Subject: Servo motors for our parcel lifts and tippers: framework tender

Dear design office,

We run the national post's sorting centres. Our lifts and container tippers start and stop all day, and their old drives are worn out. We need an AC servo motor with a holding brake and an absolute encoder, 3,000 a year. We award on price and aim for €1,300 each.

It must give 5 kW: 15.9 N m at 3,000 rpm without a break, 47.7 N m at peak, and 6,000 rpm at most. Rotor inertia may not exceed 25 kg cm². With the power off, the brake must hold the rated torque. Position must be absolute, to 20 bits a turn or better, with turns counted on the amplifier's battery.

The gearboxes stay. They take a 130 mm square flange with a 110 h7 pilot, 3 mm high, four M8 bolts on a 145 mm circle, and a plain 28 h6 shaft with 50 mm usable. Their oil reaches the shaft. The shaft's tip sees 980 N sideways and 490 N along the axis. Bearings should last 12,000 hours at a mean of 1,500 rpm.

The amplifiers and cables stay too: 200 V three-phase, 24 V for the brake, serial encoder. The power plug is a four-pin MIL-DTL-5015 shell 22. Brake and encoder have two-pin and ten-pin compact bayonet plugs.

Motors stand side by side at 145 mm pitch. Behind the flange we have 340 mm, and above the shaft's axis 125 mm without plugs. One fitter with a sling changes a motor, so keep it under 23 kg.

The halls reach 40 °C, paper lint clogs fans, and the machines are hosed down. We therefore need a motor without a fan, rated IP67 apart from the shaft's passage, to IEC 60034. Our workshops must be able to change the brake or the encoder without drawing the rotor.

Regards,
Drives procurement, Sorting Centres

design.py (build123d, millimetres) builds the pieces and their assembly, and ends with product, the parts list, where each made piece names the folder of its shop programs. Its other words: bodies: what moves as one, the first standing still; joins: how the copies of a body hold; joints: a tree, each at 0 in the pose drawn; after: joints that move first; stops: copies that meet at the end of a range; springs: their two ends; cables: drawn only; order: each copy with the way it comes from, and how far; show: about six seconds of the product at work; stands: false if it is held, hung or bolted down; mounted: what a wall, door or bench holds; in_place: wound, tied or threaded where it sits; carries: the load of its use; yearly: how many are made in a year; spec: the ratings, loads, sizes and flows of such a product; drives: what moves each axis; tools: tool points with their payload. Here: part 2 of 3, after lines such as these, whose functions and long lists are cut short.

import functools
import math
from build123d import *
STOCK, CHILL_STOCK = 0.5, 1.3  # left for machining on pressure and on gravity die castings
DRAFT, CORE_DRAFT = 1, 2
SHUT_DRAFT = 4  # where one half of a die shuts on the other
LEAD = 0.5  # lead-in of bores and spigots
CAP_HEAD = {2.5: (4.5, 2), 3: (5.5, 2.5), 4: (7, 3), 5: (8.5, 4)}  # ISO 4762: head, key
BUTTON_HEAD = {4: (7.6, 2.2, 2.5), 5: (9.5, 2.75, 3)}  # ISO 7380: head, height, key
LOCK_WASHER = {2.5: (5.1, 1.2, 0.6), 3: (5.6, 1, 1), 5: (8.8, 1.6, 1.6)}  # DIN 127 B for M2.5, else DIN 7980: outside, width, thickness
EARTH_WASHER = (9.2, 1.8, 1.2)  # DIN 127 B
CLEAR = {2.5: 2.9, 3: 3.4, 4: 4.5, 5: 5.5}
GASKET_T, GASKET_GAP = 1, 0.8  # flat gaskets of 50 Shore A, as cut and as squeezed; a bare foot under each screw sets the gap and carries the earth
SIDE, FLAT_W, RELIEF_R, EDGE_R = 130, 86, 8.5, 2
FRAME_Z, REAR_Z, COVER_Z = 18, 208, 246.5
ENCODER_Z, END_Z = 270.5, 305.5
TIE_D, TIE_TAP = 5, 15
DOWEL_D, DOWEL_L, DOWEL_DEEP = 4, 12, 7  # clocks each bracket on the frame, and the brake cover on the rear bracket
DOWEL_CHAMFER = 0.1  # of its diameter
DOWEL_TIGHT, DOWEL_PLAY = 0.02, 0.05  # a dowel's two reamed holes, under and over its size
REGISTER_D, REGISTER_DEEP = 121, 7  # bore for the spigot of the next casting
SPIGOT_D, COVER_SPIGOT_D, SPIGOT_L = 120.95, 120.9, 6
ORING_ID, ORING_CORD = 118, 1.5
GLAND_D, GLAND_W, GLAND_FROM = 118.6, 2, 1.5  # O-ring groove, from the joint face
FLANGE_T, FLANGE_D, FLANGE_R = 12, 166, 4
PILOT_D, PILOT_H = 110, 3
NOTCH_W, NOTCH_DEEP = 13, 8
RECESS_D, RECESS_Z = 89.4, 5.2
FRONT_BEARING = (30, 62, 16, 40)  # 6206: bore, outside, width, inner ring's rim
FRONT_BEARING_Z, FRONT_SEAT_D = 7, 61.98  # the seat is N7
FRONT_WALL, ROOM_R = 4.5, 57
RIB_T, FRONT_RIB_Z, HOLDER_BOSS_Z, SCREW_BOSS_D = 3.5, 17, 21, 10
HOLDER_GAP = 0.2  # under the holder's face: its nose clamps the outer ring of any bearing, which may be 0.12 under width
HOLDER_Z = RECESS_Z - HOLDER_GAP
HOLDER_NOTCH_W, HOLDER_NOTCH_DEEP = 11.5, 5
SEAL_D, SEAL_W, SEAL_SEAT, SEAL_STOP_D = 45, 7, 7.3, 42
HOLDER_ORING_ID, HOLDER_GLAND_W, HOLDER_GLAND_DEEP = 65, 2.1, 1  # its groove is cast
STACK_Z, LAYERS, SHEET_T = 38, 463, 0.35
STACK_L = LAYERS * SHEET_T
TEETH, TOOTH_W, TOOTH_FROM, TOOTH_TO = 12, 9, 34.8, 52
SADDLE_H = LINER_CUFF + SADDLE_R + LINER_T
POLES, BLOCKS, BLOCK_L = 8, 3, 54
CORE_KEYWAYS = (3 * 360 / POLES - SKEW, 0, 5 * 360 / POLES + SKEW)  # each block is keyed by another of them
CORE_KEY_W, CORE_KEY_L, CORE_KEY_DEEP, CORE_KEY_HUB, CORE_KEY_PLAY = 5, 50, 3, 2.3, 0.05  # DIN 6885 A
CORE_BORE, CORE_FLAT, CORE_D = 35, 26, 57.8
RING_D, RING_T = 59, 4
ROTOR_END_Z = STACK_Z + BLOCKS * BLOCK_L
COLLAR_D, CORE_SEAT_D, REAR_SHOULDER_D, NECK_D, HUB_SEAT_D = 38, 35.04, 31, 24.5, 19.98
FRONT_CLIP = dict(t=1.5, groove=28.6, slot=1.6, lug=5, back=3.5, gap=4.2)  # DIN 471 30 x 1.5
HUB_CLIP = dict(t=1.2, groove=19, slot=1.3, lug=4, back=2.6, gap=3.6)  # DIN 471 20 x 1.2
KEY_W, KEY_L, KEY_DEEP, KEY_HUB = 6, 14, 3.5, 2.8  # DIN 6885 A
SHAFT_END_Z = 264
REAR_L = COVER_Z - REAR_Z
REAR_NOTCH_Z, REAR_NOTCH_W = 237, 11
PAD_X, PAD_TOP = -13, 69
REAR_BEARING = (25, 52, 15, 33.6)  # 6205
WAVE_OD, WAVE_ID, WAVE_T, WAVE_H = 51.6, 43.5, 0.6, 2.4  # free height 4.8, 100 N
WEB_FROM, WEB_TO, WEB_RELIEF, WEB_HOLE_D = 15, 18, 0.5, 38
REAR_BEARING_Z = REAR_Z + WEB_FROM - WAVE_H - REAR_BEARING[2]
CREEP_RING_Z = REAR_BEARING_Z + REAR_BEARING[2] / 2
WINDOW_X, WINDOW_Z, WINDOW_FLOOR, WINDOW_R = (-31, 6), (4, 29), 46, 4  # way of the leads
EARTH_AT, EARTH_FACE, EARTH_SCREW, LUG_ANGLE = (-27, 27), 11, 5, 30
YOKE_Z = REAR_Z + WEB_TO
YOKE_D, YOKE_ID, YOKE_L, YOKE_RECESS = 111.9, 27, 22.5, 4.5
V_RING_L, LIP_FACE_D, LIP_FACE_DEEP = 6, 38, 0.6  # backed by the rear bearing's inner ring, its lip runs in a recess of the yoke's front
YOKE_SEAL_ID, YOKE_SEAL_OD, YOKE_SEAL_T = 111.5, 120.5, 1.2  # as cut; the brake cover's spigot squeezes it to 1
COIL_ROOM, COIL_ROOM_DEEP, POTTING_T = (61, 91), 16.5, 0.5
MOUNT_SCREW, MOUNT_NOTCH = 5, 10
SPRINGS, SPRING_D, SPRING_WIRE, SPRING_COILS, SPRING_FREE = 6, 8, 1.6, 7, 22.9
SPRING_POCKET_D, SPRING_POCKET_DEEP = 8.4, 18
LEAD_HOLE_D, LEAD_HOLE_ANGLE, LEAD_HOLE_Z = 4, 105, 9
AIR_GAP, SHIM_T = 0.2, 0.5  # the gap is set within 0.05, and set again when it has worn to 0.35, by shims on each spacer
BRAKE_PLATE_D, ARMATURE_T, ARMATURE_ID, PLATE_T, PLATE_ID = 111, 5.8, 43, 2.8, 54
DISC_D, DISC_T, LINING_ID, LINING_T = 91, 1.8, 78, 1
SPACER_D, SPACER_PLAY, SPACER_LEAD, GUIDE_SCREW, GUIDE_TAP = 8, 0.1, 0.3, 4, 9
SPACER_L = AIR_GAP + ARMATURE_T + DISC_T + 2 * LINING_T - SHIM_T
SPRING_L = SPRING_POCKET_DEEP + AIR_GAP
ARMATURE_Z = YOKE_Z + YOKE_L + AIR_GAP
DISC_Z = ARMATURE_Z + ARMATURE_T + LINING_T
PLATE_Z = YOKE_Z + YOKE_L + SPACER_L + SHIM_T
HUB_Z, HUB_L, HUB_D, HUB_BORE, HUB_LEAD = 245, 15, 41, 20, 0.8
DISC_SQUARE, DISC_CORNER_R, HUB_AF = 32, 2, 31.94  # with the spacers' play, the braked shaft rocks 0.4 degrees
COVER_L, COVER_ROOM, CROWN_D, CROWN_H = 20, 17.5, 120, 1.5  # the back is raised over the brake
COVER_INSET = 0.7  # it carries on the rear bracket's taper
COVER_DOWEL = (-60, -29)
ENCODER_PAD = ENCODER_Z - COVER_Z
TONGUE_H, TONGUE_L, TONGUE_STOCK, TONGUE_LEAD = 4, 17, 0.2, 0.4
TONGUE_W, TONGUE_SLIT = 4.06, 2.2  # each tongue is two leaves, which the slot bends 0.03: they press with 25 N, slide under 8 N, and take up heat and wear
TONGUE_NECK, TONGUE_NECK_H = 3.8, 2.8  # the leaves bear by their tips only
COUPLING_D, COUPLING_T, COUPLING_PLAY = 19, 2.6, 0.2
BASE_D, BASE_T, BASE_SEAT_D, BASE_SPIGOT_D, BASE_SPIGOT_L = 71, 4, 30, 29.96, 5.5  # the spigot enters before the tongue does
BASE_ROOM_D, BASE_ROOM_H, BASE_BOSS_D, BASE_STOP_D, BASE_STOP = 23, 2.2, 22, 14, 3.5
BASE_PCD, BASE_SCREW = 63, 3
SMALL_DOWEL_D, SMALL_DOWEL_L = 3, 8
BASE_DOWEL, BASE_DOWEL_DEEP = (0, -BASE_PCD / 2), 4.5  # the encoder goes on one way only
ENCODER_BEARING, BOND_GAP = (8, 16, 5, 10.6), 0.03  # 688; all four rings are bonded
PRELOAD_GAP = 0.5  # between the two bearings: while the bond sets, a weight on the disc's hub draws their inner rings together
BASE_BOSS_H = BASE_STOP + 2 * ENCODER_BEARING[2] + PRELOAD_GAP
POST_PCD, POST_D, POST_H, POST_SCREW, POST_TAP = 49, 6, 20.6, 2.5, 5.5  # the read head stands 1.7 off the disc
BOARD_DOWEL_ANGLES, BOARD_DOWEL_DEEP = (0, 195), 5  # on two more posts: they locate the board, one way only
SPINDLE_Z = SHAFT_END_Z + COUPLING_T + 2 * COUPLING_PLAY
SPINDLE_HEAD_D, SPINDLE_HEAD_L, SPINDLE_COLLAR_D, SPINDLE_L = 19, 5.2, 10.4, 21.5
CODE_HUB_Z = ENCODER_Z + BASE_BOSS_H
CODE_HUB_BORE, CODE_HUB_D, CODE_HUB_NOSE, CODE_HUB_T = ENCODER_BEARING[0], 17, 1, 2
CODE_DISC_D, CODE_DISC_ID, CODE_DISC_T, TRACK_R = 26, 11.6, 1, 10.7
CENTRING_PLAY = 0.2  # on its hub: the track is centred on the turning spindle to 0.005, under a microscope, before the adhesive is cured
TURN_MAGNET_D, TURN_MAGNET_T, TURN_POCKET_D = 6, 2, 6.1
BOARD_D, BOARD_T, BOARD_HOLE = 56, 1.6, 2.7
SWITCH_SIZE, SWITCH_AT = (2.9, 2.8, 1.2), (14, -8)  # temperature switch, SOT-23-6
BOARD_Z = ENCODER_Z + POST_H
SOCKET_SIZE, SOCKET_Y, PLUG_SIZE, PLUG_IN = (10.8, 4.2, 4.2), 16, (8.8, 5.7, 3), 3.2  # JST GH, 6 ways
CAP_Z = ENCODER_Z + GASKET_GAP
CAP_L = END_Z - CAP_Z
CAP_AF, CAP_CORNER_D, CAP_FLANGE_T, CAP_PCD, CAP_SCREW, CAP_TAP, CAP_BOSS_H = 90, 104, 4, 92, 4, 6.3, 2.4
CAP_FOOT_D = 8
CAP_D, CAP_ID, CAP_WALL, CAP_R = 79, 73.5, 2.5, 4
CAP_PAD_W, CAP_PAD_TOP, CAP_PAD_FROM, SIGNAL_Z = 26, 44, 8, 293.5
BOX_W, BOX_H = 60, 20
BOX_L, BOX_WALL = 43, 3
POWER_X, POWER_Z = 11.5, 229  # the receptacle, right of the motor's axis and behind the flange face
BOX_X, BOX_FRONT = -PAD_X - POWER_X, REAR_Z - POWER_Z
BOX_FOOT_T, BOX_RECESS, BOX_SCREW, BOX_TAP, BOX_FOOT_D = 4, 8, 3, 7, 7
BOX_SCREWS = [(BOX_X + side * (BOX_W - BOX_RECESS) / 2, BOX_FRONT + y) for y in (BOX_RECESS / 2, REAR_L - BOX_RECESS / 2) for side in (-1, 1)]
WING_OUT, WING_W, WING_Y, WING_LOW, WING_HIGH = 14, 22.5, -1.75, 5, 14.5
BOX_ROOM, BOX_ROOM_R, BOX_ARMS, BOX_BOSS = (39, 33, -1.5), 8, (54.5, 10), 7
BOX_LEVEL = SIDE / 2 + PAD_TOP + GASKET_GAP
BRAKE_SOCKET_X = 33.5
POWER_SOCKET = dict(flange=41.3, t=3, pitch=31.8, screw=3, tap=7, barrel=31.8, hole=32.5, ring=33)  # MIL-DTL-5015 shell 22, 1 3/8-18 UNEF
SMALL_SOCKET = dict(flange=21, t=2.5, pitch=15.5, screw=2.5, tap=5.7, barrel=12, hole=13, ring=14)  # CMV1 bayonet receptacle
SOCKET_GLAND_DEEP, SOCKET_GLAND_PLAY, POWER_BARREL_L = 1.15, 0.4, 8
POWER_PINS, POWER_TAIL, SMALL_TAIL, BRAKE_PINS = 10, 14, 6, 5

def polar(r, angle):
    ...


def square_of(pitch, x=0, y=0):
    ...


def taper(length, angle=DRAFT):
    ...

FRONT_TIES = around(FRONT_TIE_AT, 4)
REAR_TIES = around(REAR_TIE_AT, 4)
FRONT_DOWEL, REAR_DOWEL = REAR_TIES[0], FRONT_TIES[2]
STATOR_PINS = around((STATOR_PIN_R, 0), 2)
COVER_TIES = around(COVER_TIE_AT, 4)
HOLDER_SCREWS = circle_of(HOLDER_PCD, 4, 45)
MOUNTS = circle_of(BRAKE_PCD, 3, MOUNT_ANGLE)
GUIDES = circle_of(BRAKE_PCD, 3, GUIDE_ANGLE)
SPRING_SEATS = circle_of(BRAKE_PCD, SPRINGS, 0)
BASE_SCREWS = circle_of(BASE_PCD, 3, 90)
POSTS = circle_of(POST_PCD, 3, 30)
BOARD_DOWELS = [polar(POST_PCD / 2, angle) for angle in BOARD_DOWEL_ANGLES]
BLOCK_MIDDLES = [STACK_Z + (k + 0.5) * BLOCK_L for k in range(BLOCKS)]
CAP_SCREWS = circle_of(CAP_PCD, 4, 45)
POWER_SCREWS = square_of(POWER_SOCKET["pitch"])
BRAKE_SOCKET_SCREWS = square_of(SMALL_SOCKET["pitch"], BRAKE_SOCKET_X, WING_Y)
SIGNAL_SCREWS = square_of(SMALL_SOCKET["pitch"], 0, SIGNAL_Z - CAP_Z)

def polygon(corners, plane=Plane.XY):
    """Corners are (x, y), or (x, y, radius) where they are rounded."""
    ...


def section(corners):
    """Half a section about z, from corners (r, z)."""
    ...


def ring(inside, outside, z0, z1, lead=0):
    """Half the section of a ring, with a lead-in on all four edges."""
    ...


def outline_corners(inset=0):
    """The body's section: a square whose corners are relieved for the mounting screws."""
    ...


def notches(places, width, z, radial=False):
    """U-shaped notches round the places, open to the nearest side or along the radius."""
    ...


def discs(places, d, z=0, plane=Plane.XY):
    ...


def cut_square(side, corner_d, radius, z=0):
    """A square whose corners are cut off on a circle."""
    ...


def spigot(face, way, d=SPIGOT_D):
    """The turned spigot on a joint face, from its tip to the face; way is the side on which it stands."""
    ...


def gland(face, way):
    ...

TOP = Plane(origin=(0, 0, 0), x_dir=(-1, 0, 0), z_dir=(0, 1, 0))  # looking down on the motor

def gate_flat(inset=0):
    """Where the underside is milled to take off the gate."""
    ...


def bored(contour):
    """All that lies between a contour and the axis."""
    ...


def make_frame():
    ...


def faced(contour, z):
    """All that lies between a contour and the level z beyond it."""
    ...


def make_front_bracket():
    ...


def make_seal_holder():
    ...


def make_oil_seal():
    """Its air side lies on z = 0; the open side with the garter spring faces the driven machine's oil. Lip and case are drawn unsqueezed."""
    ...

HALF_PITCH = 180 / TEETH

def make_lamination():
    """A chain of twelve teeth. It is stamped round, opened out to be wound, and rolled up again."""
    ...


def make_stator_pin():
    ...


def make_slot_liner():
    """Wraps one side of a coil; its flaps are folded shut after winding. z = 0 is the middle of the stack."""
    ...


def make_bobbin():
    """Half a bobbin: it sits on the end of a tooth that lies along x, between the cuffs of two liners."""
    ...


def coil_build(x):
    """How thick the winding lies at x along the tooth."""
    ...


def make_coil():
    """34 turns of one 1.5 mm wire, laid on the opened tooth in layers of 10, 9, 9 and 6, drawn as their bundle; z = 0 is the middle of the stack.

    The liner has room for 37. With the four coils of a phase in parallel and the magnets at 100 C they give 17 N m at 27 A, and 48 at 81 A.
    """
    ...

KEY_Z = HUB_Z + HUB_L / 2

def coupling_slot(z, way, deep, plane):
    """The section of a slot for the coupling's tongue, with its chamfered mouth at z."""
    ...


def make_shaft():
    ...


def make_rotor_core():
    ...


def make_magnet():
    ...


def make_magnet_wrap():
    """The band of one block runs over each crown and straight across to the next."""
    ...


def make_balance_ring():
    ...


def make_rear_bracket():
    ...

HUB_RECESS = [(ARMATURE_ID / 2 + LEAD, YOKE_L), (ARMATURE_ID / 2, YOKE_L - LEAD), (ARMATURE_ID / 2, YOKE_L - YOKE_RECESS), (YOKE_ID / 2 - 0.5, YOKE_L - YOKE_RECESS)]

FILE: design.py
def make_brake_yoke():
    with BuildPart() as yoke:
        revolve(ring(YOKE_ID, YOKE_D, 0, YOKE_L, LEAD), Axis.Z)
        revolve(bored(HUB_RECESS), Axis.Z, mode=Mode.SUBTRACT)
        revolve(ring(YOKE_ID - 1, LIP_FACE_D, 0, LIP_FACE_DEEP), Axis.Z, mode=Mode.SUBTRACT)
        revolve(ring(*COIL_ROOM, YOKE_L - COIL_ROOM_DEEP, YOKE_L), Axis.Z, mode=Mode.SUBTRACT)
        extrude(discs(SPRING_SEATS, SPRING_POCKET_D, YOKE_L), -SPRING_POCKET_DEEP, mode=Mode.SUBTRACT)
        extrude(discs(GUIDES, GUIDE_SCREW, YOKE_L), -GUIDE_TAP, mode=Mode.SUBTRACT)
        extrude(discs(MOUNTS, CLEAR[MOUNT_SCREW]), YOKE_L, mode=Mode.SUBTRACT)
        extrude(lead_hole(COIL_ROOM[1] / 2 - 1), YOKE_D / 2, mode=Mode.SUBTRACT)
    return yoke.part


def lead_hole(r):
    way = (*polar(1, LEAD_HOLE_ANGLE), 0)
    return discs([(0, 0)], LEAD_HOLE_D, r, Plane(origin=(0, 0, LEAD_HOLE_Z), z_dir=way))


def brake_coil_section():
    return ring(COIL_ROOM[0] + 2 * POTTING_T, COIL_ROOM[1] - 2 * POTTING_T, YOKE_L - COIL_ROOM_DEEP, YOKE_L - 2 * POTTING_T)


def make_brake_coil():
    """865 turns of 0.45 mm wire, taped, drawn as their bundle: 22.4 ohms cold, 31.6 at 125 C.

    That hot and at 21.6 V it draws the armature with 1700 N over the new gap, 1180 N over 0.35 and 1000 N over 0.4, where the springs have 980 N.
    """
    with BuildPart() as coil:
        revolve(brake_coil_section(), Axis.Z)
    return coil.part


def make_brake_potting():
    with BuildPart() as potting:
        revolve(ring(*COIL_ROOM, YOKE_L - COIL_ROOM_DEEP, YOKE_L - POTTING_T / 2), Axis.Z)
        revolve(brake_coil_section(), Axis.Z, mode=Mode.SUBTRACT)
        extrude(lead_hole(COIL_ROOM[1] / 2 - 2), 3, mode=Mode.SUBTRACT)
    return potting.part


def make_v_ring():
    """Drawn as fitted, from its back on the bearing's inner ring to its lip on the yoke."""
    r, w = NECK_D / 2, V_RING_L
    with BuildPart() as v_ring:
        revolve(section([(r - 0.05, 0), (r + 4, 0), (r + 4, w - 2.8), (r + 2.2, w - 2), (r + 5.4, w - 0.4), (r + 5.2, w), (r + 1.2, w - 1.3), (r - 0.05, w - 1.3)]), Axis.Z)
    return v_ring.part


def make_yoke_seal():
    with BuildPart() as seal:
        revolve(ring(YOKE_SEAL_ID, YOKE_SEAL_OD, 0, YOKE_SEAL_T), Axis.Z)
    return seal.part


def make_brake_spring():
    with BuildPart() as spring:
        revolve(ring(SPRING_D - 2 * SPRING_WIRE, SPRING_D, 0, SPRING_L), Axis.Z)
    return spring.part


def make_brake_spacer():
    with BuildPart() as spacer:
        revolve(ring(CLEAR[GUIDE_SCREW], SPACER_D, 0, SPACER_L), Axis.Z)
        chamfer(spacer.edges().filter_by(GeomType.CIRCLE).group_by(SortBy.RADIUS)[-1], SPACER_LEAD)
    return spacer.part


def make_armature(stock=0):
    """stock is left for the mill in the notches that slide on the spacers."""
    with BuildPart() as armature:
        revolve(ring(ARMATURE_ID, BRAKE_PLATE_D, 0, ARMATURE_T), Axis.Z)
        extrude(notches(MOUNTS, MOUNT_NOTCH, 0, radial=True), ARMATURE_T, mode=Mode.SUBTRACT)
        extrude(notches(GUIDES, SPACER_D + SPACER_PLAY - 2 * stock, 0, radial=True), ARMATURE_T, mode=Mode.SUBTRACT)
    return armature.part


def make_brake_plate():
    with BuildPart() as plate:
        revolve(ring(PLATE_ID, BRAKE_PLATE_D, 0, PLATE_T), Axis.Z)
        extrude(discs(GUIDES, CLEAR[GUIDE_SCREW]), PLATE_T, mode=Mode.SUBTRACT)
    return plate.part


def make_brake_shim():
    with BuildPart() as shim:
        revolve(ring(GUIDE_SCREW + 0.06, SPACER_D, 0, SHIM_T), Axis.Z)
    return shim.part


def make_brake_disc(stock=0):
    """stock is left in the square for the broach."""
    with BuildPart() as disc:
        with BuildSketch():
            Circle(DISC_D / 2)
            RectangleRounded(DISC_SQUARE - 2 * stock, DISC_SQUARE - 2 * stock, DISC_CORNER_R, mode=Mode.SUBTRACT)
        extrude(amount=DISC_T)
    return disc.part


def make_brake_lining(stock=0):
    """stock is left on the friction face, which is machined to thickness."""
    with BuildPart() as lining:
        revolve(ring(LINING_ID, DISC_D, 0, LINING_T + stock), Axis.Z)
    return lining.part


def make_brake_hub():
    with BuildPart() as hub:
        with BuildSketch():
            Rectangle(HUB_AF, HUB_AF, rotation=45)
        extrude(amount=HUB_L)
        chamfer(hub.edges().filter_by(Axis.Z, reverse=True), HUB_LEAD)
        revolve(ring(HUB_BORE, HUB_D, 0, HUB_L, LEAD), Axis.Z, mode=Mode.INTERSECT)
        with BuildSketch():
            Rectangle(HUB_BORE / 2 + KEY_HUB, KEY_W, align=(Align.MIN, Align.CENTER))
        extrude(amount=HUB_L, mode=Mode.SUBTRACT)
    return hub.part


# ---- Brake cover
COVER_JOINT = [(ROOM_R - 1, -SPIGOT_L), *spigot(0, -1, COVER_SPIGOT_D), (FLANGE_D / 2, 0)]
COVER_BORE = [(BASE_SEAT_D / 2 + LEAD, ENCODER_PAD), (BASE_SEAT_D / 2, ENCODER_PAD - LEAD), (BASE_SEAT_D / 2, COVER_ROOM - 1)]


@functools.cache
def brake_cover_casting():
    lip, seat = COVER_SPIGOT_D / 2 + CHILL_STOCK, BASE_SEAT_D / 2 - CHILL_STOCK
    with BuildPart() as casting:
        extrude(polygon(outline_corners(COVER_INSET), Plane.XY.offset(-CHILL_STOCK)), COVER_L + CHILL_STOCK, taper=DRAFT)
        extrude(discs([(0, 0)], CROWN_D, COVER_L), CROWN_H, taper=15 * DRAFT)
        extrude(cut_square(CAP_AF + 1, CAP_CORNER_D + 1, FLANGE_R, COVER_L), ENCODER_PAD - COVER_L + CHILL_STOCK, taper=4 * DRAFT)  # the encoder's pad
        revolve(bored([(lip, -SPIGOT_L - CHILL_STOCK), (lip + 0.2, 0)]), Axis.Z)
        revolve(bored([(ROOM_R + 0.2, -SPIGOT_L - CHILL_STOCK), (ROOM_R - 0.6, COVER_ROOM, 3), (seat + 0.1, COVER_ROOM), (seat - 0.2, ENCODER_PAD + CHILL_STOCK)]), Axis.Z, mode=Mode.SUBTRACT)
        extrude(discs(CAP_SCREWS, SCREW_BOSS_D, COVER_ROOM), -CAP_BOSS_H, taper=4 * CORE_DRAFT)
    return casting.part


def make_brake_cover():
    with BuildPart() as cover:
        add(brake_cover_casting())
        split(bisect_by=TOP.offset(gate_flat(COVER_INSET)))
        revolve(faced(COVER_JOINT, -SPIGOT_L - 2), Axis.Z, mode=Mode.SUBTRACT)
        revolve(gland(0, -1), Axis.Z, mode=Mode.SUBTRACT)
        split(bisect_by=Plane.XY.offset(ENCODER_PAD), keep=Keep.BOTTOM)
        revolve(bored(COVER_BORE), Axis.Z, mode=Mode.SUBTRACT)
        for places, d in ((COVER_TIES, CLEAR[TIE_D]), (BASE_SCREWS, BASE_SCREW)):
            extrude(discs(places, d), ENCODER_PAD, mode=Mode.SUBTRACT)
        extrude(discs(CAP_SCREWS, CAP_SCREW, ENCODER_PAD), -CAP_TAP, mode=Mode.SUBTRACT)
        extrude(discs([COVER_DOWEL], DOWEL_D + DOWEL_PLAY), DOWEL_DEEP, mode=Mode.SUBTRACT)
        extrude(discs([BASE_DOWEL], SMALL_DOWEL_D - DOWEL_TIGHT, ENCODER_PAD), -BASE_DOWEL_DEEP, mode=Mode.SUBTRACT)
    return cover.part


# ---- Encoder
TONGUES = [Plane((0, 0, 0), (0, 1, 0), (0, 0, -1)), Plane((0, 0, COUPLING_T), (1, 0, 0), (0, 0, 1))]  # x across each tongue, z up it


@functools.cache
def coupling_moulding():
    with BuildPart() as moulding:
        extrude(discs([(0, 0)], COUPLING_D), COUPLING_T)
        for root in TONGUES:
            with BuildSketch(root):
                RectangleRounded(TONGUE_W + 2 * TONGUE_STOCK, TONGUE_L, 0.8)
                Rectangle(TONGUE_SLIT, COUPLING_D, mode=Mode.SUBTRACT)
            extrude(amount=TONGUE_H, taper=DRAFT / 2)
    return moulding.part


def make_coupling():
    """The floating middle of the Oldham coupling, with two crossed tongues that spring in their slots; their flanks are milled."""
    land, neck = TONGUE_W / 2, TONGUE_NECK / 2
    flank = [(neck, 0), (neck, TONGUE_NECK_H), (land, TONGUE_NECK_H), (land, TONGUE_H - TONGUE_LEAD), (land - TONGUE_LEAD, TONGUE_H), (TONGUE_W, TONGUE_H), (TONGUE_W, 0)]
    with BuildPart() as coupling:
        add(coupling_moulding())
        for root in TONGUES:
            for side in (1, -1):
                extrude(polygon(flank, Plane(root.origin, side * root.x_dir, -side * root.y_dir)), COUPLING_D, both=True, mode=Mode.SUBTRACT)
    return coupling.part


BASE_FRONT = [(BASE_ROOM_D / 2 - 1, -BASE_SPIGOT_L), (BASE_SPIGOT_D / 2 - LEAD, -BASE_SPIGOT_L), (BASE_SPIGOT_D / 2, LEAD - BASE_SPIGOT_L), (BASE_SPIGOT_D / 2, 0), (BASE_D / 2 + 1, 0)]
BASE_SEAT_R = (ENCODER_BEARING[1] + BOND_GAP) / 2
BASE_BORE = [(BASE_SEAT_R + 0.3, BASE_BOSS_H), (BASE_SEAT_R, BASE_BOSS_H - 0.3), (BASE_SEAT_R, BASE_STOP), (BASE_STOP_D / 2 - 0.5, BASE_STOP)]


@functools.cache
def encoder_base_casting():
    lip, room, boss, seat = BASE_SPIGOT_D / 2 + STOCK, BASE_ROOM_D / 2, BASE_BOSS_D / 2, ENCODER_BEARING[1] / 2 - STOCK
    with BuildPart() as casting:
        revolve(section([(room, -BASE_SPIGOT_L - STOCK), (lip, -BASE_SPIGOT_L - STOCK), (lip + 0.2, -STOCK), (BASE_D / 2, -STOCK), (BASE_D / 2 - 0.2, BASE_T, 0.8),
                         (boss + 0.3, BASE_T, 2), (boss, BASE_BOSS_H), (seat + 0.2, BASE_BOSS_H), (seat - 0.2, BASE_STOP + STOCK),
                         (BASE_STOP_D / 2 - 0.05, BASE_STOP + STOCK), (BASE_STOP_D / 2 + 0.05, BASE_ROOM_H), (room - 0.4, BASE_ROOM_H, 0.8)]), Axis.Z)
        extrude(discs(POSTS + BOARD_DOWELS, POST_D + 2 * taper(POST_H), 0), POST_H + STOCK, taper=DRAFT)
    return casting.part


def make_encoder_base():
    with BuildPart() as base:
        add(encoder_base_casting())
        revolve(faced(BASE_FRONT, -BASE_SPIGOT_L - 1), Axis.Z, mode=Mode.SUBTRACT)
        revolve(bored(BASE_BORE), Axis.Z, mode=Mode.SUBTRACT)
        split(bisect_by=Plane.XY.offset(POST_H), keep=Keep.BOTTOM)
        extrude(discs(BASE_SCREWS, CLEAR[BASE_SCREW]), BASE_T, mode=Mode.SUBTRACT)
        extrude(discs(POSTS, POST_SCREW, POST_H), -POST_TAP, mode=Mode.SUBTRACT)
        extrude(discs([BASE_DOWEL], SMALL_DOWEL_D + DOWEL_PLAY), BASE_T, mode=Mode.SUBTRACT)
        extrude(discs(BOARD_DOWELS, SMALL_DOWEL_D - DOWEL_TIGHT, POST_H), -BOARD_DOWEL_DEEP, mode=Mode.SUBTRACT)
    return base.part


SPINDLE_R, SPINDLE_STOP = (ENCODER_BEARING[0] - BOND_GAP) / 2, ENCODER_Z + BASE_STOP - SPINDLE_Z
SPINDLE = [(SPINDLE_HEAD_D / 2, 0), (SPINDLE_HEAD_D / 2, SPINDLE_HEAD_L), (SPINDLE_COLLAR_D / 2, SPINDLE_HEAD_L), (SPINDLE_COLLAR_D / 2, SPINDLE_STOP),
           (SPINDLE_R, SPINDLE_STOP), (SPINDLE_R, SPINDLE_L - 0.3), (SPINDLE_R - 0.3, SPINDLE_L)]


def make_encoder_spindle():
    with BuildPart() as spindle:
        revolve(bored(SPINDLE), Axis.Z)
        extrude(discs([(0, 0)], TURN_POCKET_D, SPINDLE_L), -TURN_MAGNET_T, mode=Mode.SUBTRACT)
        extrude(coupling_slot(0, 1, TONGUE_H, Plane.XZ), SPINDLE_HEAD_D, both=True, mode=Mode.SUBTRACT)
    return spindle.part


CODE_SEAT = CODE_HUB_NOSE + CODE_HUB_T
CODE_HUB = [(SPINDLE_COLLAR_D / 2, 0), (SPINDLE_COLLAR_D / 2, CODE_HUB_NOSE), (CODE_HUB_D / 2, CODE_HUB_NOSE), (CODE_HUB_D / 2, CODE_SEAT),
            ((CODE_DISC_ID - CENTRING_PLAY) / 2, CODE_SEAT), ((CODE_DISC_ID - CENTRING_PLAY) / 2, CODE_SEAT + CODE_DISC_T)]


def make_disc_hub():
    with BuildPart() as hub:
        revolve(bored(CODE_HUB), Axis.Z)
        extrude(discs([(0, 0)], CODE_HUB_BORE), CODE_SEAT + CODE_DISC_T, mode=Mode.SUBTRACT)
    return hub.part


def make_code_disc():
    with BuildPart() as disc:
        revolve(ring(CODE_DISC_ID, CODE_DISC_D, 0, CODE_DISC_T), Axis.Z)
        chamfer(disc.edges().filter_by(GeomType.CIRCLE), 0.25)
    return disc.part


def make_turn_magnet():
    with BuildPart() as magnet:
        extrude(discs([(0, 0)], TURN_MAGNET_D), TURN_MAGNET_T)
        chamfer(magnet.edges().filter_by(GeomType.CIRCLE), 0.15)
    return magnet.part


def make_encoder_board():
    with BuildPart() as board:
        extrude(discs([(0, 0)], BOARD_D), BOARD_T)
        extrude(discs(POSTS, BOARD_HOLE), BOARD_T, mode=Mode.SUBTRACT)
        extrude(discs(BOARD_DOWELS, SMALL_DOWEL_D + DOWEL_PLAY), BOARD_T, mode=Mode.SUBTRACT)
    return board.part


def make_temperature_switch():
    with BuildPart() as switch:
        Box(*SWITCH_SIZE, align=(Align.CENTER, Align.CENTER, Align.MIN))
    return switch.part


def plug_outline(play=0):
    """The plug's section, with the rib that keys it; its mouth is on y = 0."""
    width, _, height = PLUG_SIZE
    with BuildSketch(TOP) as sketch:
        with Locations((0, SOCKET_SIZE[2] / 2 - 0.2)):
            Rectangle(width + play, height - 0.6 + play)
            with Locations((0, height / 2 - 0.3)):
                Rectangle(3 + play, 1.2 + play)
    return sketch.sketch


def make_board_socket():
    with BuildPart() as socket:
        Box(*SOCKET_SIZE, align=(Align.CENTER, Align.MAX, Align.MIN))
        extrude(plug_outline(-0.04), -PLUG_IN, mode=Mode.SUBTRACT)
    return socket.part


def make_board_plug():
    with BuildPart() as plug:
        extrude(plug_outline(), PLUG_SIZE[1])
    return plug.part


def cover_foot_pins():
    with BuildPart() as pins:
        extrude(discs(CAP_SCREWS, CLEAR[CAP_SCREW] + 0.3, -GASKET_GAP), GASKET_GAP + CAP_FLANGE_T, taper=CORE_DRAFT)
    return pins.part


def gland_d(socket):
    """The counterbore for a receptacle's O-ring."""
    return socket["ring"] + 2 * ORING_CORD + SOCKET_GLAND_PLAY


@functools.cache
def encoder_cover_casting():
    outer, inner = CAP_D / 2, CAP_ID / 2
    with BuildPart() as casting:
        extrude(cut_square(CAP_AF, CAP_CORNER_D, FLANGE_R), CAP_FLANGE_T, taper=DRAFT)
        revolve(bored([(outer + 2, CAP_FLANGE_T - 1), (outer + 2, CAP_FLANGE_T), (outer, CAP_FLANGE_T, 1), (outer - taper(CAP_L), CAP_L, CAP_R)]), Axis.Z)
        with BuildSketch():  # the receptacle's pad
            with Locations((0, CAP_AF / 2 - 10)):
                Rectangle(CAP_PAD_W, 20)
        extrude(amount=CAP_L, taper=DRAFT)
        revolve(bored([(inner, 0), (inner - taper(CAP_L, 1.5), CAP_L - CAP_WALL, CAP_R - CAP_WALL)]), Axis.Z, mode=Mode.SUBTRACT)
        extrude(discs(CAP_SCREWS, CAP_FOOT_D), -GASKET_GAP, taper=4 * DRAFT)
        add(cover_foot_pins(), mode=Mode.SUBTRACT)
    return casting.part


def make_encoder_cover():
    with BuildPart() as cover:
        add(encoder_cover_casting())
        with Locations((0, CAP_PAD_TOP, CAP_PAD_FROM)):
            Box(2 * CAP_PAD_W, 5, CAP_L, align=(Align.CENTER, Align.MIN, Align.MIN), mode=Mode.SUBTRACT)
        extrude(discs([(0, SIGNAL_Z - CAP_Z)], SMALL_SOCKET["hole"], CAP_PAD_TOP, TOP), -12, mode=Mode.SUBTRACT)
        extrude(discs([(0, SIGNAL_Z - CAP_Z)], gland_d(SMALL_SOCKET), CAP_PAD_TOP, TOP), -SOCKET_GLAND_DEEP, mode=Mode.SUBTRACT)
        extrude(discs(SIGNAL_SCREWS, SMALL_SOCKET["screw"], CAP_PAD_TOP, TOP), -SMALL_SOCKET["tap"], mode=Mode.SUBTRACT)
    return cover.part


def make_cover_gasket():
    with BuildPart() as gasket:
        extrude(cut_square(CAP_AF, CAP_CORNER_D, FLANGE_R), GASKET_T)
        extrude(discs([(0, 0)], CAP_ID), GASKET_T, mode=Mode.SUBTRACT)
        extrude(notches(CAP_SCREWS, CAP_FOOT_D + 0.6, 0, radial=True), GASKET_T, mode=Mode.SUBTRACT)
    return gasket.part


# ---- Connector box and receptacles
BOX_RIGHT = BOX_X + BOX_W / 2
BOX_SOCKETS = [((0, 0), POWER_SCREWS, POWER_SOCKET), ((BRAKE_SOCKET_X, WING_Y), BRAKE_SOCKET_SCREWS, SMALL_SOCKET)]


def wing_block():
    """The wing before its underside is sloped."""
    with BuildPart() as block:
        with BuildSketch():
            with Locations((BOX_RIGHT + WING_OUT / 2 - 2, WING_Y)):
                RectangleRounded(WING_OUT + 4, WING_W, 1)
        extrude(amount=BOX_H, taper=DRAFT)
    return block.part


def under_wing(rise=0):
    """What lies under the wing's slope."""
    corners = [(BOX_RIGHT, 0), (BOX_RIGHT + 0.3, WING_LOW), (BOX_RIGHT + WING_OUT + 0.3, WING_HIGH), (BOX_RIGHT + WING_OUT + 0.3, 0)]
    with BuildPart() as wedge:
        extrude(polygon([(x - rise, z + rise if z else 0) for x, z in corners], Plane.XZ), BOX_L, both=True)
    return wedge.part


def brake_socket_well():
    with BuildPart() as well:
        extrude(discs([(BRAKE_SOCKET_X, WING_Y)], SMALL_SOCKET["hole"] + 0.4, BOX_H), WING_LOW + BOX_WALL - BOX_H, taper=SHUT_DRAFT)
        add(under_wing(BOX_WALL - 1), mode=Mode.SUBTRACT)
    return well.part


def corner_blocks(places, width):
    """On the deck, round each screw and out into its corner."""
    with BuildSketch(Plane.XY.offset(BOX_H)) as sketch:
        with Locations(*[(x + math.copysign(width, x), y + math.copysign(width, y)) for x, y in places]):
            RectangleRounded(3 * width, 3 * width, 3)
    return sketch.sketch


def box_room():
    """The room for the leads, with an arm toward the brake's receptacle."""
    width, length, y = BOX_ROOM
    with BuildPart() as room:
        with BuildSketch():
            with Locations((0, y)):
                RectangleRounded(width, length, BOX_ROOM_R)
        extrude(amount=BOX_H - BOX_WALL, taper=CORE_DRAFT)
        with BuildSketch():
            with Locations((BOX_X + 0.25, WING_Y)):
                RectangleRounded(*BOX_ARMS, 2)
        extrude(amount=BOX_H - BOX_WALL, taper=CORE_DRAFT)
        extrude(corner_blocks(POWER_SCREWS, BOX_BOSS), -BOX_H, taper=CORE_DRAFT, mode=Mode.SUBTRACT)
        with BuildSketch(Plane.XY.offset(BOX_H - BOX_WALL)):  # the opening as cast; it is milled round
            Circle(POWER_SOCKET["hole"] / 2 - STOCK)
            with Locations((0, y)):
                Rectangle(width, length - 2 * taper(BOX_H, CORE_DRAFT), mode=Mode.INTERSECT)
        extrude(amount=BOX_WALL, taper=CORE_DRAFT)
    return room.part


def box_foot_pins():
    with BuildPart() as pins:
        extrude(discs(BOX_SCREWS, CLEAR[BOX_SCREW] + 0.3, -GASKET_GAP), GASKET_GAP + BOX_FOOT_T, taper=CORE_DRAFT)
    return pins.part


@functools.cache
def connector_box_casting():
    with BuildPart() as wing:
        add(wing_block())
        add(under_wing(), mode=Mode.SUBTRACT)
    with BuildPart() as casting:
        with BuildSketch():
            with Locations((BOX_X, BOX_FRONT + BOX_L / 2)):
                RectangleRounded(BOX_W, BOX_L, 1)
        extrude(amount=BOX_H, taper=DRAFT)
        extrude(corner_blocks(BOX_SCREWS, BOX_RECESS), BOX_FOOT_T - BOX_H, taper=DRAFT, mode=Mode.SUBTRACT)
        add(wing.part)
        extrude(discs(BOX_SCREWS, BOX_FOOT_D), -GASKET_GAP, taper=4 * DRAFT)
        add(box_room(), mode=Mode.SUBTRACT)
        add(brake_socket_well(), mode=Mode.SUBTRACT)
        add(box_foot_pins(), mode=Mode.SUBTRACT)
    return casting.part


def make_connector_box():
    with BuildPart() as box:
        add(connector_box_casting())
        extrude(discs([(0, 0)], POWER_SOCKET["hole"], BOX_H), -POWER_BARREL_L - 1, mode=Mode.SUBTRACT)
        for centre, places, socket in BOX_SOCKETS:
            extrude(discs([centre], gland_d(socket), BOX_H), -SOCKET_GLAND_DEEP, mode=Mode.SUBTRACT)
            extrude(discs(places, socket["screw"], BOX_H), -socket["tap"], mode=Mode.SUBTRACT)
    return box.part


def box_gasket_corners():
    left, right, back = BOX_X - BOX_W / 2, BOX_RIGHT, BOX_FRONT + REAR_L
    inner = [(-x - POWER_X, z + BOX_FRONT, WINDOW_R) for x, z in ((WINDOW_X[0], WINDOW_Z[0]), (WINDOW_X[1], WINDOW_Z[0]), (WINDOW_X[1], WINDOW_Z[1]), (WINDOW_X[0], WINDOW_Z[1]))]
    outer, cut = [], BOX_RECESS - 0.1  # the corners are cut away for the box's feet
    for x, y, sx, sy in ((left, BOX_FRONT, 1, 1), (right, BOX_FRONT, -1, 1), (right, back, -1, -1), (left, back, 1, -1)):
        outer += [(x, y + sy * cut, 0.5), (x + sx * cut, y + sy * cut, BOX_FOOT_D / 2), (x + sx * cut, y, 0.5)][::sx * sy]
    return outer, inner


def make_box_gasket():
    outer, inner = box_gasket_corners()
    with BuildPart() as gasket:
        extrude(polygon(outer), GASKET_T)
        extrude(polygon(inner), GASKET_T, mode=Mode.SUBTRACT)
    return gasket.part


def socket_flange(socket):
    with BuildSketch() as sketch:
        RectangleRounded(socket["flange"], socket["flange"], (socket["flange"] - socket["pitch"]) / 2)
        with Locations(*square_of(socket["pitch"])):
            Circle(socket["screw"] / 2 + 0.1, mode=Mode.SUBTRACT)
    return sketch.sketch


def make_power_receptacle():
    """The flange's underside lies on z = 0; four pins above, the sleeves of their crimped ends below."""
    barrel, mouth, height, insert = 34.9, 29.5, 22, 8
    with BuildPart() as receptacle:
        extrude(socket_flange(POWER_SOCKET), POWER_SOCKET["t"])
        shell = POWER_SOCKET["barrel"] / 2
        revolve(section([(0, -POWER_BARREL_L), (shell, -POWER_BARREL_L), (shell, 1), (barrel / 2 - 1, 1), (barrel / 2 - 1, 5), (barrel / 2, 6), (barrel / 2, height - 1), (barrel / 2 - 1, height),
                         (mouth / 2, height), (mouth / 2, insert), (0, insert)]), Axis.Z)
        with Locations((0, -mouth / 2, insert)):  # the key
            Box(2, 3, height - insert - 1, align=(Align.CENTER, Align.CENTER, Align.MIN))
        extrude(discs(square_of(POWER_PINS), 3.6, insert), 11)
        extrude(discs(square_of(POWER_PINS), 5.5), -POWER_TAIL)
    return receptacle.part


BRAKE_CONTACTS = [(0, BRAKE_PINS / 2), (0, -BRAKE_PINS / 2)]
SIGNAL_CONTACTS = [(2.4 * (k - (count - 1) / 2), y) for y, count in ((2.4, 3), (0, 4), (-2.4, 3)) for k in range(count)]


def make_small_receptacle(contacts):
    barrel, mouth, height, insert = 15.6, 12.6, 16, 7
    with BuildPart() as receptacle:
        extrude(socket_flange(SMALL_SOCKET), SMALL_SOCKET["t"])
        shell = SMALL_SOCKET["barrel"] / 2
        revolve(section([(0, -3), (shell, -3), (shell, 1), (barrel / 2, 1), (barrel / 2, 8), (barrel / 2 - 0.7, 8), (barrel / 2 - 0.7, 10), (barrel / 2, 10.5), (barrel / 2, height - 0.5),
                         (barrel / 2 - 0.5, height), (mouth / 2, height), (mouth / 2, insert), (0, insert)]), Axis.Z)
        with Locations((mouth / 2, 0, insert)):  # the key
            Box(1.6, 1.2, height - insert - 1, align=(Align.CENTER, Align.CENTER, Align.MIN))
        extrude(discs(contacts, 1, insert), 6)
        extrude(discs(contacts, 1.6), -SMALL_TAIL)
    return receptacle.part


# ---- Standard parts
def raceway(bearing, play=0):
    """The path of the balls, drawn as one ring."""
    bore, outside, width, _ = bearing
    return discs([((bore + outside) / 4, width / 2)], 0.29 * (outside - bore) + play, plane=Plane.XZ)


def make_inner_ring(bearing):
    bore, _, width, rim = bearing
    corner = width / 16
    with BuildPart() as inner:
        revolve(section([(bore / 2, corner), (bore / 2 + corner, 0), (rim / 2, 0), (rim / 2, width), (bore / 2 + corner, width), (bore / 2, width - corner)]), Axis.Z)
        revolve(raceway(bearing, 0.06), Axis.Z, mode=Mode.SUBTRACT)
    return inner.part


def make_outer_ring(bearing):
    """With the balls and the two seals."""
    bore, outside, width, rim = bearing
    r, seal, land, corner = outside / 2, rim / 2 + 0.05, (outside - (rim - bore) * 0.72) / 2, width / 16
    side = [(seal, 0.3), (land, 0.3), (land, 0), (r - corner, 0), (r, corner)]
    with BuildPart() as outer:
        revolve(section(side + [(x, width - z) for x, z in side[::-1]]), Axis.Z)
        revolve(raceway(bearing), Axis.Z)
    return outer.part


def make_wave_washer():
    def rim(d):
        wave = (WAVE_H - WAVE_T) / 2
        return Edge.make_spline([(*polar(d / 2, a), wave + wave * math.cos(math.radians(3 * a))) for a in range(0, 360, 10)], periodic=True)

    with BuildPart() as washer:
        extrude(Face.make_surface_from_curves(rim(WAVE_ID), rim(WAVE_OD)), WAVE_T, dir=(0, 0, 1))
    return washer.part


def make_circlip(t, groove, slot, lug, back, gap):
    inner, across, hole, wide = groove / 2, gap / 2 + 2, 2, 4
    with BuildPart() as clip:
        with BuildSketch() as flat:
            with Locations((0, 0.2 * back)):
                Circle(inner + 0.8 * back)
            with Locations((-across, -0.6 * inner), (across, -0.6 * inner)):
                Rectangle(wide, inner + lug, align=(Align.CENTER, Align.MAX))
            Circle(inner + lug, mode=Mode.INTERSECT)
            Circle(inner, mode=Mode.SUBTRACT)
            Rectangle(gap, inner + 2 * lug, align=(Align.CENTER, Align.MAX), mode=Mode.SUBTRACT)
            fillet(flat.vertices(), 0.15 * back)
            down = math.sqrt((inner + lug - hole) ** 2 - across**2)
            with Locations((-across, -down), (across, -down)):
                Circle(hole / 2, mode=Mode.SUBTRACT)
        extrude(amount=t)
    return clip.part


def make_key(width, length):
    with BuildPart() as key:
        with BuildSketch():
            SlotOverall(length, width)
        extrude(amount=width)
        chamfer(key.faces().sort_by(Axis.Z)[0].edges() + key.faces().sort_by(Axis.Z)[-1].edges(), 0.3)
    return key.part


def make_o_ring(inside):
    with BuildPart() as o_ring:
        Torus((inside + ORING_CORD) / 2, ORING_CORD / 2)
    return o_ring.part


def make_dowel(d, length):
    with BuildPart() as dowel:
        extrude(discs([(0, 0)], d), length)
        chamfer(dowel.edges().filter_by(GeomType.CIRCLE), d * DOWEL_CHAMFER)
    return dowel.part


def shank(d, length):
    return [(0, -length), (0.38 * d, -length), (d / 2, 0.12 * d - length), (d / 2, 0)]


def hexagon(key, z):
    with BuildSketch(Plane.XY.offset(z)) as sketch:
        RegularPolygon(key / 2, 6, major_radius=False)
    return sketch.sketch

def make_cap_screw(d, length):
    head, key = CAP_HEAD[d]
    with BuildPart() as screw:
        revolve(section(shank(d, length) + [(head / 2, 0), (head / 2, d, d / 8), (0, d)]), Axis.Z)
        extrude(hexagon(key, d), -0.55 * d, mode=Mode.SUBTRACT)
    return screw.part


def make_button_screw(d, length):
    head, height, key = BUTTON_HEAD[d]
    with BuildPart() as screw:
        revolve(section(shank(d, length) + [(head / 2, 0), (head / 2, 0.15 * height), (0.32 * head, height, d / 2), (0, height)]), Axis.Z)
        extrude(hexagon(key, height), -0.6 * height, mode=Mode.SUBTRACT)
    return screw.part


def make_lock_washer(outside, width, t):
    with BuildPart() as washer:
        revolve(ring(outside - 2 * width, outside, 0, t), Axis.Z)
        with Locations(Location((outside / 2, 0, t / 2), (30, 0, 0))):
            Box(outside / 2, 0.12 * t + 0.1, 4 * t, mode=Mode.SUBTRACT)
    return washer.part


LUG_PALM, LUG_T, LUG_L, LUG_TUBE, LUG_BORE, LUG_BARREL = 9.5, 1.7, 23, 5.5, 3.8, 8
LUG_END = LUG_L - LUG_PALM / 2


def make_earth_lug():
    with BuildPart() as lug:
        with BuildSketch():
            Circle(LUG_PALM / 2)
            Rectangle(LUG_PALM / 2, LUG_PALM, align=(Align.MIN, Align.CENTER))
            Circle(EARTH_SCREW / 2 + 0.15, mode=Mode.SUBTRACT)
        extrude(amount=LUG_T)
        for x, width, height, radius in ((LUG_PALM / 2, LUG_PALM, LUG_T, 0.3), (LUG_END - LUG_BARREL, LUG_TUBE, LUG_TUBE, LUG_TUBE / 2 - 0.02)):
            with BuildSketch(Plane.YZ.offset(x)):
                with Locations((0, height / 2)):
                    RectangleRounded(width, height, radius)
        loft()
        extrude(discs([(0, LUG_TUBE / 2)], LUG_TUBE, LUG_END, Plane.YZ), -LUG_BARREL)
        extrude(discs([(0, LUG_TUBE / 2)], LUG_BORE, LUG_END, Plane.YZ), 1 - LUG_BARREL, mode=Mode.SUBTRACT)
    return lug.part


# ---- Places
AXIS = Location(Plane(origin=(0, 0, SIDE / 2), x_dir=(-1, 0, 0), z_dir=(0, 1, 0)))
BOX = Location((POWER_X, POWER_Z, BOX_LEVEL))
SIGNAL = Location((0, SIGNAL_Z, SIDE / 2 + CAP_PAD_TOP))
GASKET_SINK = (GASKET_GAP - GASKET_T) / 2
TOOTH_ANGLES = [360 * k / TEETH for k in range(TEETH)]
BLOCK_TURNS = [90 - keyway for keyway in CORE_KEYWAYS]  # the keys stand on top
MAGNET_PLACES = [(z, turn + 360 * k / POLES) for z, turn in zip(BLOCK_MIDDLES, BLOCK_TURNS) for k in range(POLES)]


def at(z, place=(0, 0), turn=0, forward=False):
    """A place on the motor; forward turns the piece's z toward the shaft's tip."""
    return AXIS * Location((*place, z), (0, 0, turn)) * Rot(180 * forward, 0, 0)


def point(x, y, z):
    return [-x, z, SIDE / 2 + y]


def heading(x, y, z):
    return [-x, z, y]


if __name__ == "__main__":
    lamination, liner, bobbin, coil = make_lamination(), make_slot_liner(), make_bobbin(), make_coil()
    core, magnet, balance_ring, lining = make_rotor_core(), make_magnet(), make_balance_ring(), make_brake_lining()
    spring, spacer, shim, o_ring = make_brake_spring(), make_brake_spacer(), make_brake_shim(), make_o_ring(ORING_ID)
    dowel, stator_pin, small_dowel = make_dowel(DOWEL_D, DOWEL_L), make_stator_pin(), make_dowel(SMALL_DOWEL_D, SMALL_DOWEL_L)
    wrap, core_key = make_magnet_wrap(), make_key(CORE_KEY_W, CORE_KEY_L)
    small_inner, small_outer, small_ring = make_inner_ring(ENCODER_BEARING), make_outer_ring(ENCODER_BEARING), make_o_ring(SMALL_SOCKET["ring"])
    m5x25, m5x30, m5x40, m4x12, m3x10, m3x12 = [make_cap_screw(*size) for size in ((5, 25), (5, 30), (5, 40), (4, 12), (3, 10), (3, 12))]
    m25x8, m25x6, m4x10 = [make_cap_screw(*size) for size in ((2.5, 8), (2.5, 6), (4, 10))]
    m4x20 = make_button_screw(4, 20)
    washer_25, washer_3, washer_5 = [make_lock_washer(*size) for size in LOCK_WASHER.values()]
    under_25, under_3, under_5 = [t for _, _, t in LOCK_WASHER.values()]
    small_bearings = [ENCODER_Z + BASE_STOP + k * (ENCODER_BEARING[2] + PRELOAD_GAP) for k in range(2)]
    deck = BOX * Pos(0, 0, BOX_H)
    small_decks = [deck * Pos(BRAKE_SOCKET_X, WING_Y), SIGNAL]
    small_screws = [place * Pos(*p, SMALL_SOCKET["t"]) for place in small_decks for p in square_of(SMALL_SOCKET["pitch"])]
    m3_seats = [BOX * Pos(*p, BOX_FOOT_T) for p in BOX_SCREWS] + [deck * Pos(*p, POWER_SOCKET["t"]) for p in POWER_SCREWS]
    assembly = Compound(children=[
        at(FRAME_Z) * make_frame(),  # Frame-1
        at(0) * make_front_bracket(),  # Front bracket-1
        at(HOLDER_Z) * make_seal_holder(),  # Seal holder-1
        at(SEAL_SEAT - PILOT_H, forward=True) * make_oil_seal(),  # Oil seal-1
        at(RECESS_Z - (HOLDER_GLAND_DEEP + HOLDER_GAP) / 2) * make_o_ring(HOLDER_ORING_ID),  # Holder O-ring-1
        at(REAR_Z) * make_rear_bracket(),  # Rear bracket-1
        at(COVER_Z) * make_brake_cover(),  # Brake cover-1
        *[at(STACK_Z + k * SHEET_T) * lamination for k in range(LAYERS)],  # Lamination
        *[at(STACK_Z + STACK_L / 2, turn=a, forward=flip) * liner for flip in (False, True) for a in TOOTH_ANGLES],  # Slot liner
        *[at(z, turn=a, forward=z == STACK_Z) * bobbin for z in (STACK_Z, STACK_Z + STACK_L) for a in TOOTH_ANGLES],  # Bobbin
        *[at(STACK_Z + STACK_L / 2, turn=a) * coil for a in TOOTH_ANGLES],  # Coil
        at(0) * make_shaft(),  # Shaft-1
        *[Location(point(0, CORE_BORE / 2 - CORE_KEY_DEEP, z), (0, 0, 90)) * core_key for z in BLOCK_MIDDLES],  # Core key
        *[at(z - BLOCK_L / 2, turn=turn) * core for z, turn in zip(BLOCK_MIDDLES, BLOCK_TURNS)],  # Rotor core
        *[at(z, turn=turn) * magnet for z, turn in MAGNET_PLACES],  # Magnet
        *[at(z, turn=turn) * wrap for z, turn in zip(BLOCK_MIDDLES, BLOCK_TURNS)],  # Magnet wrap
        *[at(z) * balance_ring for z in (STACK_Z - RING_T, ROTOR_END_Z)],  # Balance ring
        at(FRONT_BEARING_Z) * make_inner_ring(FRONT_BEARING),  # Front bearing inner-1
        at(FRONT_BEARING_Z) * make_outer_ring(FRONT_BEARING),  # Front bearing outer-1
        at(FRONT_BEARING_Z - FRONT_CLIP["t"]) * make_circlip(**FRONT_CLIP),  # Bearing circlip-1
        at(REAR_BEARING_Z) * make_inner_ring(REAR_BEARING),  # Rear bearing inner-1
        at(REAR_BEARING_Z) * make_outer_ring(REAR_BEARING),  # Rear bearing outer-1
        at(CREEP_RING_Z) * make_o_ring(REAR_BEARING[1]),  # Bearing O-ring-1
        at(REAR_Z + WEB_FROM - WAVE_H) * make_wave_washer(),  # Wave washer-1
        at(YOKE_Z) * make_brake_yoke(),  # Brake yoke-1
        at(YOKE_Z) * make_brake_coil(),  # Brake coil-1
        at(YOKE_Z) * make_brake_potting(),  # Brake potting-1
        at(YOKE_Z + LIP_FACE_DEEP - V_RING_L) * make_v_ring(),  # V-ring-1
        at(COVER_Z - (REGISTER_DEEP + SPIGOT_L + YOKE_SEAL_T) / 2) * make_yoke_seal(),  # Yoke seal-1
        *[at(ARMATURE_Z - SPRING_L, p) * spring for p in SPRING_SEATS],  # Brake spring
        *[at(YOKE_Z + YOKE_L, p) * spacer for p in GUIDES],  # Brake spacer
        *[at(PLATE_Z - SHIM_T, p) * shim for p in GUIDES],  # Brake shim
        at(ARMATURE_Z) * make_armature(),  # Armature-1
        at(DISC_Z, turn=45) * make_brake_disc(),  # Brake disc-1
        *[at(z, forward=z == DISC_Z) * lining for z in (DISC_Z, DISC_Z + DISC_T)],  # Brake lining
        at(PLATE_Z) * make_brake_plate(),  # Brake plate-1
        at(HUB_Z, turn=90) * make_brake_hub(),  # Brake hub-1
        Location(point(0, HUB_BORE / 2 - KEY_DEEP, KEY_Z), (0, 0, 90)) * make_key(KEY_W, KEY_L),  # Hub key-1
        at(HUB_Z + HUB_L) * make_circlip(**HUB_CLIP),  # Hub circlip-1
        at(SHAFT_END_Z + COUPLING_PLAY) * make_coupling(),  # Coupling-1
        at(ENCODER_Z) * make_encoder_base(),  # Encoder base-1
        *[place * small_dowel for place in (at(ENCODER_Z - BASE_DOWEL_DEEP, BASE_DOWEL), *[at(BOARD_Z - BOARD_DOWEL_DEEP, p) for p in BOARD_DOWELS])],  # Encoder dowel
        *[at(z) * small_inner for z in small_bearings],  # Encoder bearing inner
        *[at(z) * small_outer for z in small_bearings],  # Encoder bearing outer
        at(SPINDLE_Z) * make_encoder_spindle(),  # Encoder spindle-1
        at(CODE_HUB_Z) * make_disc_hub(),  # Disc hub-1
        at(CODE_HUB_Z + CODE_SEAT) * make_code_disc(),  # Code disc-1
        at(SPINDLE_Z + SPINDLE_L - TURN_MAGNET_T) * make_turn_magnet(),  # Turn magnet-1
        at(BOARD_Z) * make_encoder_board(),  # Encoder board-1
        at(BOARD_Z + BOARD_T, SWITCH_AT) * make_temperature_switch(),  # Temperature switch-1
        at(BOARD_Z + BOARD_T, (0, SOCKET_Y)) * make_board_socket(),  # Board socket-1
        at(BOARD_Z + BOARD_T, (0, SOCKET_Y - PLUG_IN)) * make_board_plug(),  # Board plug-1
        at(ENCODER_Z + GASKET_SINK) * make_cover_gasket(),  # Cover gasket-1
        at(CAP_Z) * make_encoder_cover(),  # Encoder cover-1
        SIGNAL * make_small_receptacle(SIGNAL_CONTACTS),  # Encoder receptacle-1
        BOX * Pos(0, 0, GASKET_SINK - GASKET_GAP) * make_box_gasket(),  # Box gasket-1
        BOX * make_connector_box(),  # Connector box-1
        deck * Pos(0, 0, -SOCKET_GLAND_DEEP / 2) * make_o_ring(POWER_SOCKET["ring"]),  # Power O-ring-1
        deck * make_power_receptacle(),  # Power receptacle-1
        small_decks[0] * make_small_receptacle(BRAKE_CONTACTS),  # Brake receptacle-1
        *[place * Pos(0, 0, -SOCKET_GLAND_DEEP / 2) * small_ring for place in small_decks],  # Small O-ring
        *[at(z + way * (GLAND_FROM + GLAND_W / 2)) * o_ring for z, way in ((FRAME_Z, 1), (REAR_Z, -1), (COVER_Z, -1))],  # O-ring
        *[at(z, p) * dowel for z, p in ((FRAME_Z + DOWEL_DEEP - DOWEL_L, FRONT_DOWEL), (REAR_Z - DOWEL_DEEP, REAR_DOWEL), (COVER_Z - DOWEL_DEEP, COVER_DOWEL))],  # Dowel
        *[at(FRAME_Z + REGISTER_DEEP, p) * stator_pin for p in STATOR_PINS],  # Stator pin
        at(REAR_Z + EARTH_FACE, EARTH_AT, LUG_ANGLE, forward=True) * make_earth_lug(),  # Earth lug-1
        at(REAR_Z + EARTH_FACE - LUG_T, EARTH_AT, forward=True) * make_lock_washer(*EARTH_WASHER),  # Earth washer-1
        at(REAR_Z + EARTH_FACE - LUG_T - EARTH_WASHER[2], EARTH_AT, forward=True) * make_button_screw(EARTH_SCREW, 8),  # Earth screw-1
        *[at(z, p) * washer_5 for z, places in ((NOTCH_DEEP - under_5, FRONT_TIES), (REAR_NOTCH_Z, REAR_TIES), (COVER_Z + COVER_L, COVER_TIES)) for p in places],  # Lock washer M5
        *[at(NOTCH_DEEP - under_5, p, forward=True) * m5x25 for p in FRONT_TIES],  # Front screw
        *[at(REAR_NOTCH_Z + under_5, p) * m5x40 for p in REAR_TIES],  # Rear screw
        *[at(COVER_Z + COVER_L + under_5, p) * m5x30 for p in COVER_TIES],  # Cover screw
        *[at(HOLDER_NOTCH_DEEP - PILOT_H, p, forward=True) * m4x12 for p in HOLDER_SCREWS],  # Holder screw
        *[at(YOKE_Z + YOKE_L, p) * m5x30 for p in MOUNTS],  # Brake screw
        *[at(PLATE_Z + PLATE_T, p) * m4x20 for p in GUIDES],  # Plate screw
        *[at(ENCODER_Z + BASE_T, p) * m3x10 for p in BASE_SCREWS],  # Base screw
        *[at(BOARD_Z + BOARD_T, p) * m25x6 for p in POSTS],  # Board screw
        *[at(CAP_Z + CAP_FLANGE_T, p) * m4x10 for p in CAP_SCREWS],  # Encoder cover screw
        *[seat * washer_3 for seat in m3_seats],  # Lock washer M3
        *[seat * Pos(0, 0, under_3) * m3x12 for seat in m3_seats[:4]],  # Box screw
        *[seat * Pos(0, 0, under_3) * m3x10 for seat in m3_seats[4:]],  # Power screw
        *[seat * washer_25 for seat in small_screws],  # Lock washer M2.5
        *[seat * Pos(0, 0, under_25) * m25x8 for seat in small_screws],  # Receptacle screw
    ])


# ---- Wiring
def lead(d, colour, *stops):
    """A wire through stops (point, direction) in the motor's own axes."""
    return {"d": d, "finish": colour + " plastic", "through": [["stator", point(*p), heading(*w)] for p, w in stops]}


def coil_end(r, angle):
    """A point on the rear end of the nearest coil."""
    x = r * math.cos(math.radians((angle + HALF_PITCH) % (2 * HALF_PITCH) - HALF_PITCH))
    return (*polar(r, angle), STACK_Z + STACK_L + SADDLE_H + coil_build(x))


def crossover(d, colour, r, start, end):
    """From one coil to another, lying in a circle on the coil ends between."""
    stops, count = [], max(2, round((end - start) / 15))
    for k in range(count + 1):
        angle = start + 2 + (end - start - 4) * k / count
        x, y, z = coil_end(r, 0 if 0 < k < count else angle)
        stops.append(((*polar(r, angle), z + d / 2 + (0.3 if 0 < k < count else -0.3)), (*polar(1, angle + 90), 0)))
    return lead(d, colour, *stops)


PHASE_D, STAR_D, BRAKE_WIRE_D, SIGNAL_WIRE_D, PLUG_PITCH = 3.2, 2.6, 1.3, 0.9, 1.25
PHASES = [("red", 39, 60), ("white", 42.5, 90), ("black", 46, 120)]  # U, V, W: colour, circle of the crossovers, first tooth
STAR_R, STAR_FIRST = 49.5, 150
DOWN = (0, -1, 0)
DECK = PAD_TOP + GASKET_GAP + BOX_H
CUPS = [(x, DECK - POWER_TAIL, z) for x, z in square_of(POWER_PINS, -POWER_X, POWER_Z)]
BRAKE_CUPS = [(-POWER_X - BRAKE_SOCKET_X, DECK - SMALL_TAIL, POWER_Z + WING_Y + y) for _, y in BRAKE_CONTACTS]
SIGNAL_CUPS = [(-x, CAP_PAD_TOP - SMALL_TAIL, SIGNAL_Z + z) for x, z in sorted(SIGNAL_CONTACTS[3:7] + SIGNAL_CONTACTS[0:3:2])]


LUG_WAY = polar(1, LUG_ANGLE)
LUG_MOUTH = (*[v + LUG_END * way for v, way in zip(EARTH_AT, LUG_WAY)], REAR_Z + EARTH_FACE - LUG_TUBE / 2)

# The leads of the power and brake receptacles end in crimped contacts, which click into the back of the insert and come out with a release tool; nothing is soldered
# on the motor. They lie in bows with length to spare, so that the box, with its receptacles on, stands on edge beside its pad for that.
POWER_BOWS = {
    "red": (CUPS[2], ((-20, 67, 223.5), (-0.9, -1, -0.1)), ((-24.5, 57, 220), (0, -0.9, -0.4)), ((-19, 45.5, 216.5), (0.7, -0.7, 0)), ((8, 36, 219), (0.8, -0.3, -0.5)),
            ((16.5, 35, 211.5), (0.8, 0, -0.6))),
    "white": (CUPS[0], ((-7.5, 64, 228.5), (-0.3, -0.6, -0.7)), ((-16, 52.5, 221), (-0.3, -0.9, -0.2)), ((-15, 42, 220.5), (0.5, -0.9, 0.1)), ((-2.5, 34.5, 218.5), (1, 0, -0.4)),
              ((6, 39, 210.5), (0.3, 0.6, -0.7))),
    "black": (CUPS[3], ((-8, 68.5, 226), (-0.4, -0.8, 0.5)), ((-15.5, 62, 230.5), (-1, -0.6, 0.2)), ((-28.5, 39.5, 216.5), (0.3, -0.9, -0.4)), ((-24, 34, 213.5), (0.7, -0.4, -0.3)),
              ((-18, 32.5, 211), (1, 0, -0.4))),
    "green": (CUPS[1], ((-10, 64, 235), (0.8, -0.5, 0)), ((0, 60, 230), (0.7, -0.2, -0.9)), ((4, 51.5, 219), (0, -1, -0.5)), ((0, 42.5, 216), (-0.7, -0.7, -0.1)),
              (LUG_MOUTH, (-LUG_WAY[0], -LUG_WAY[1], 0))),
}
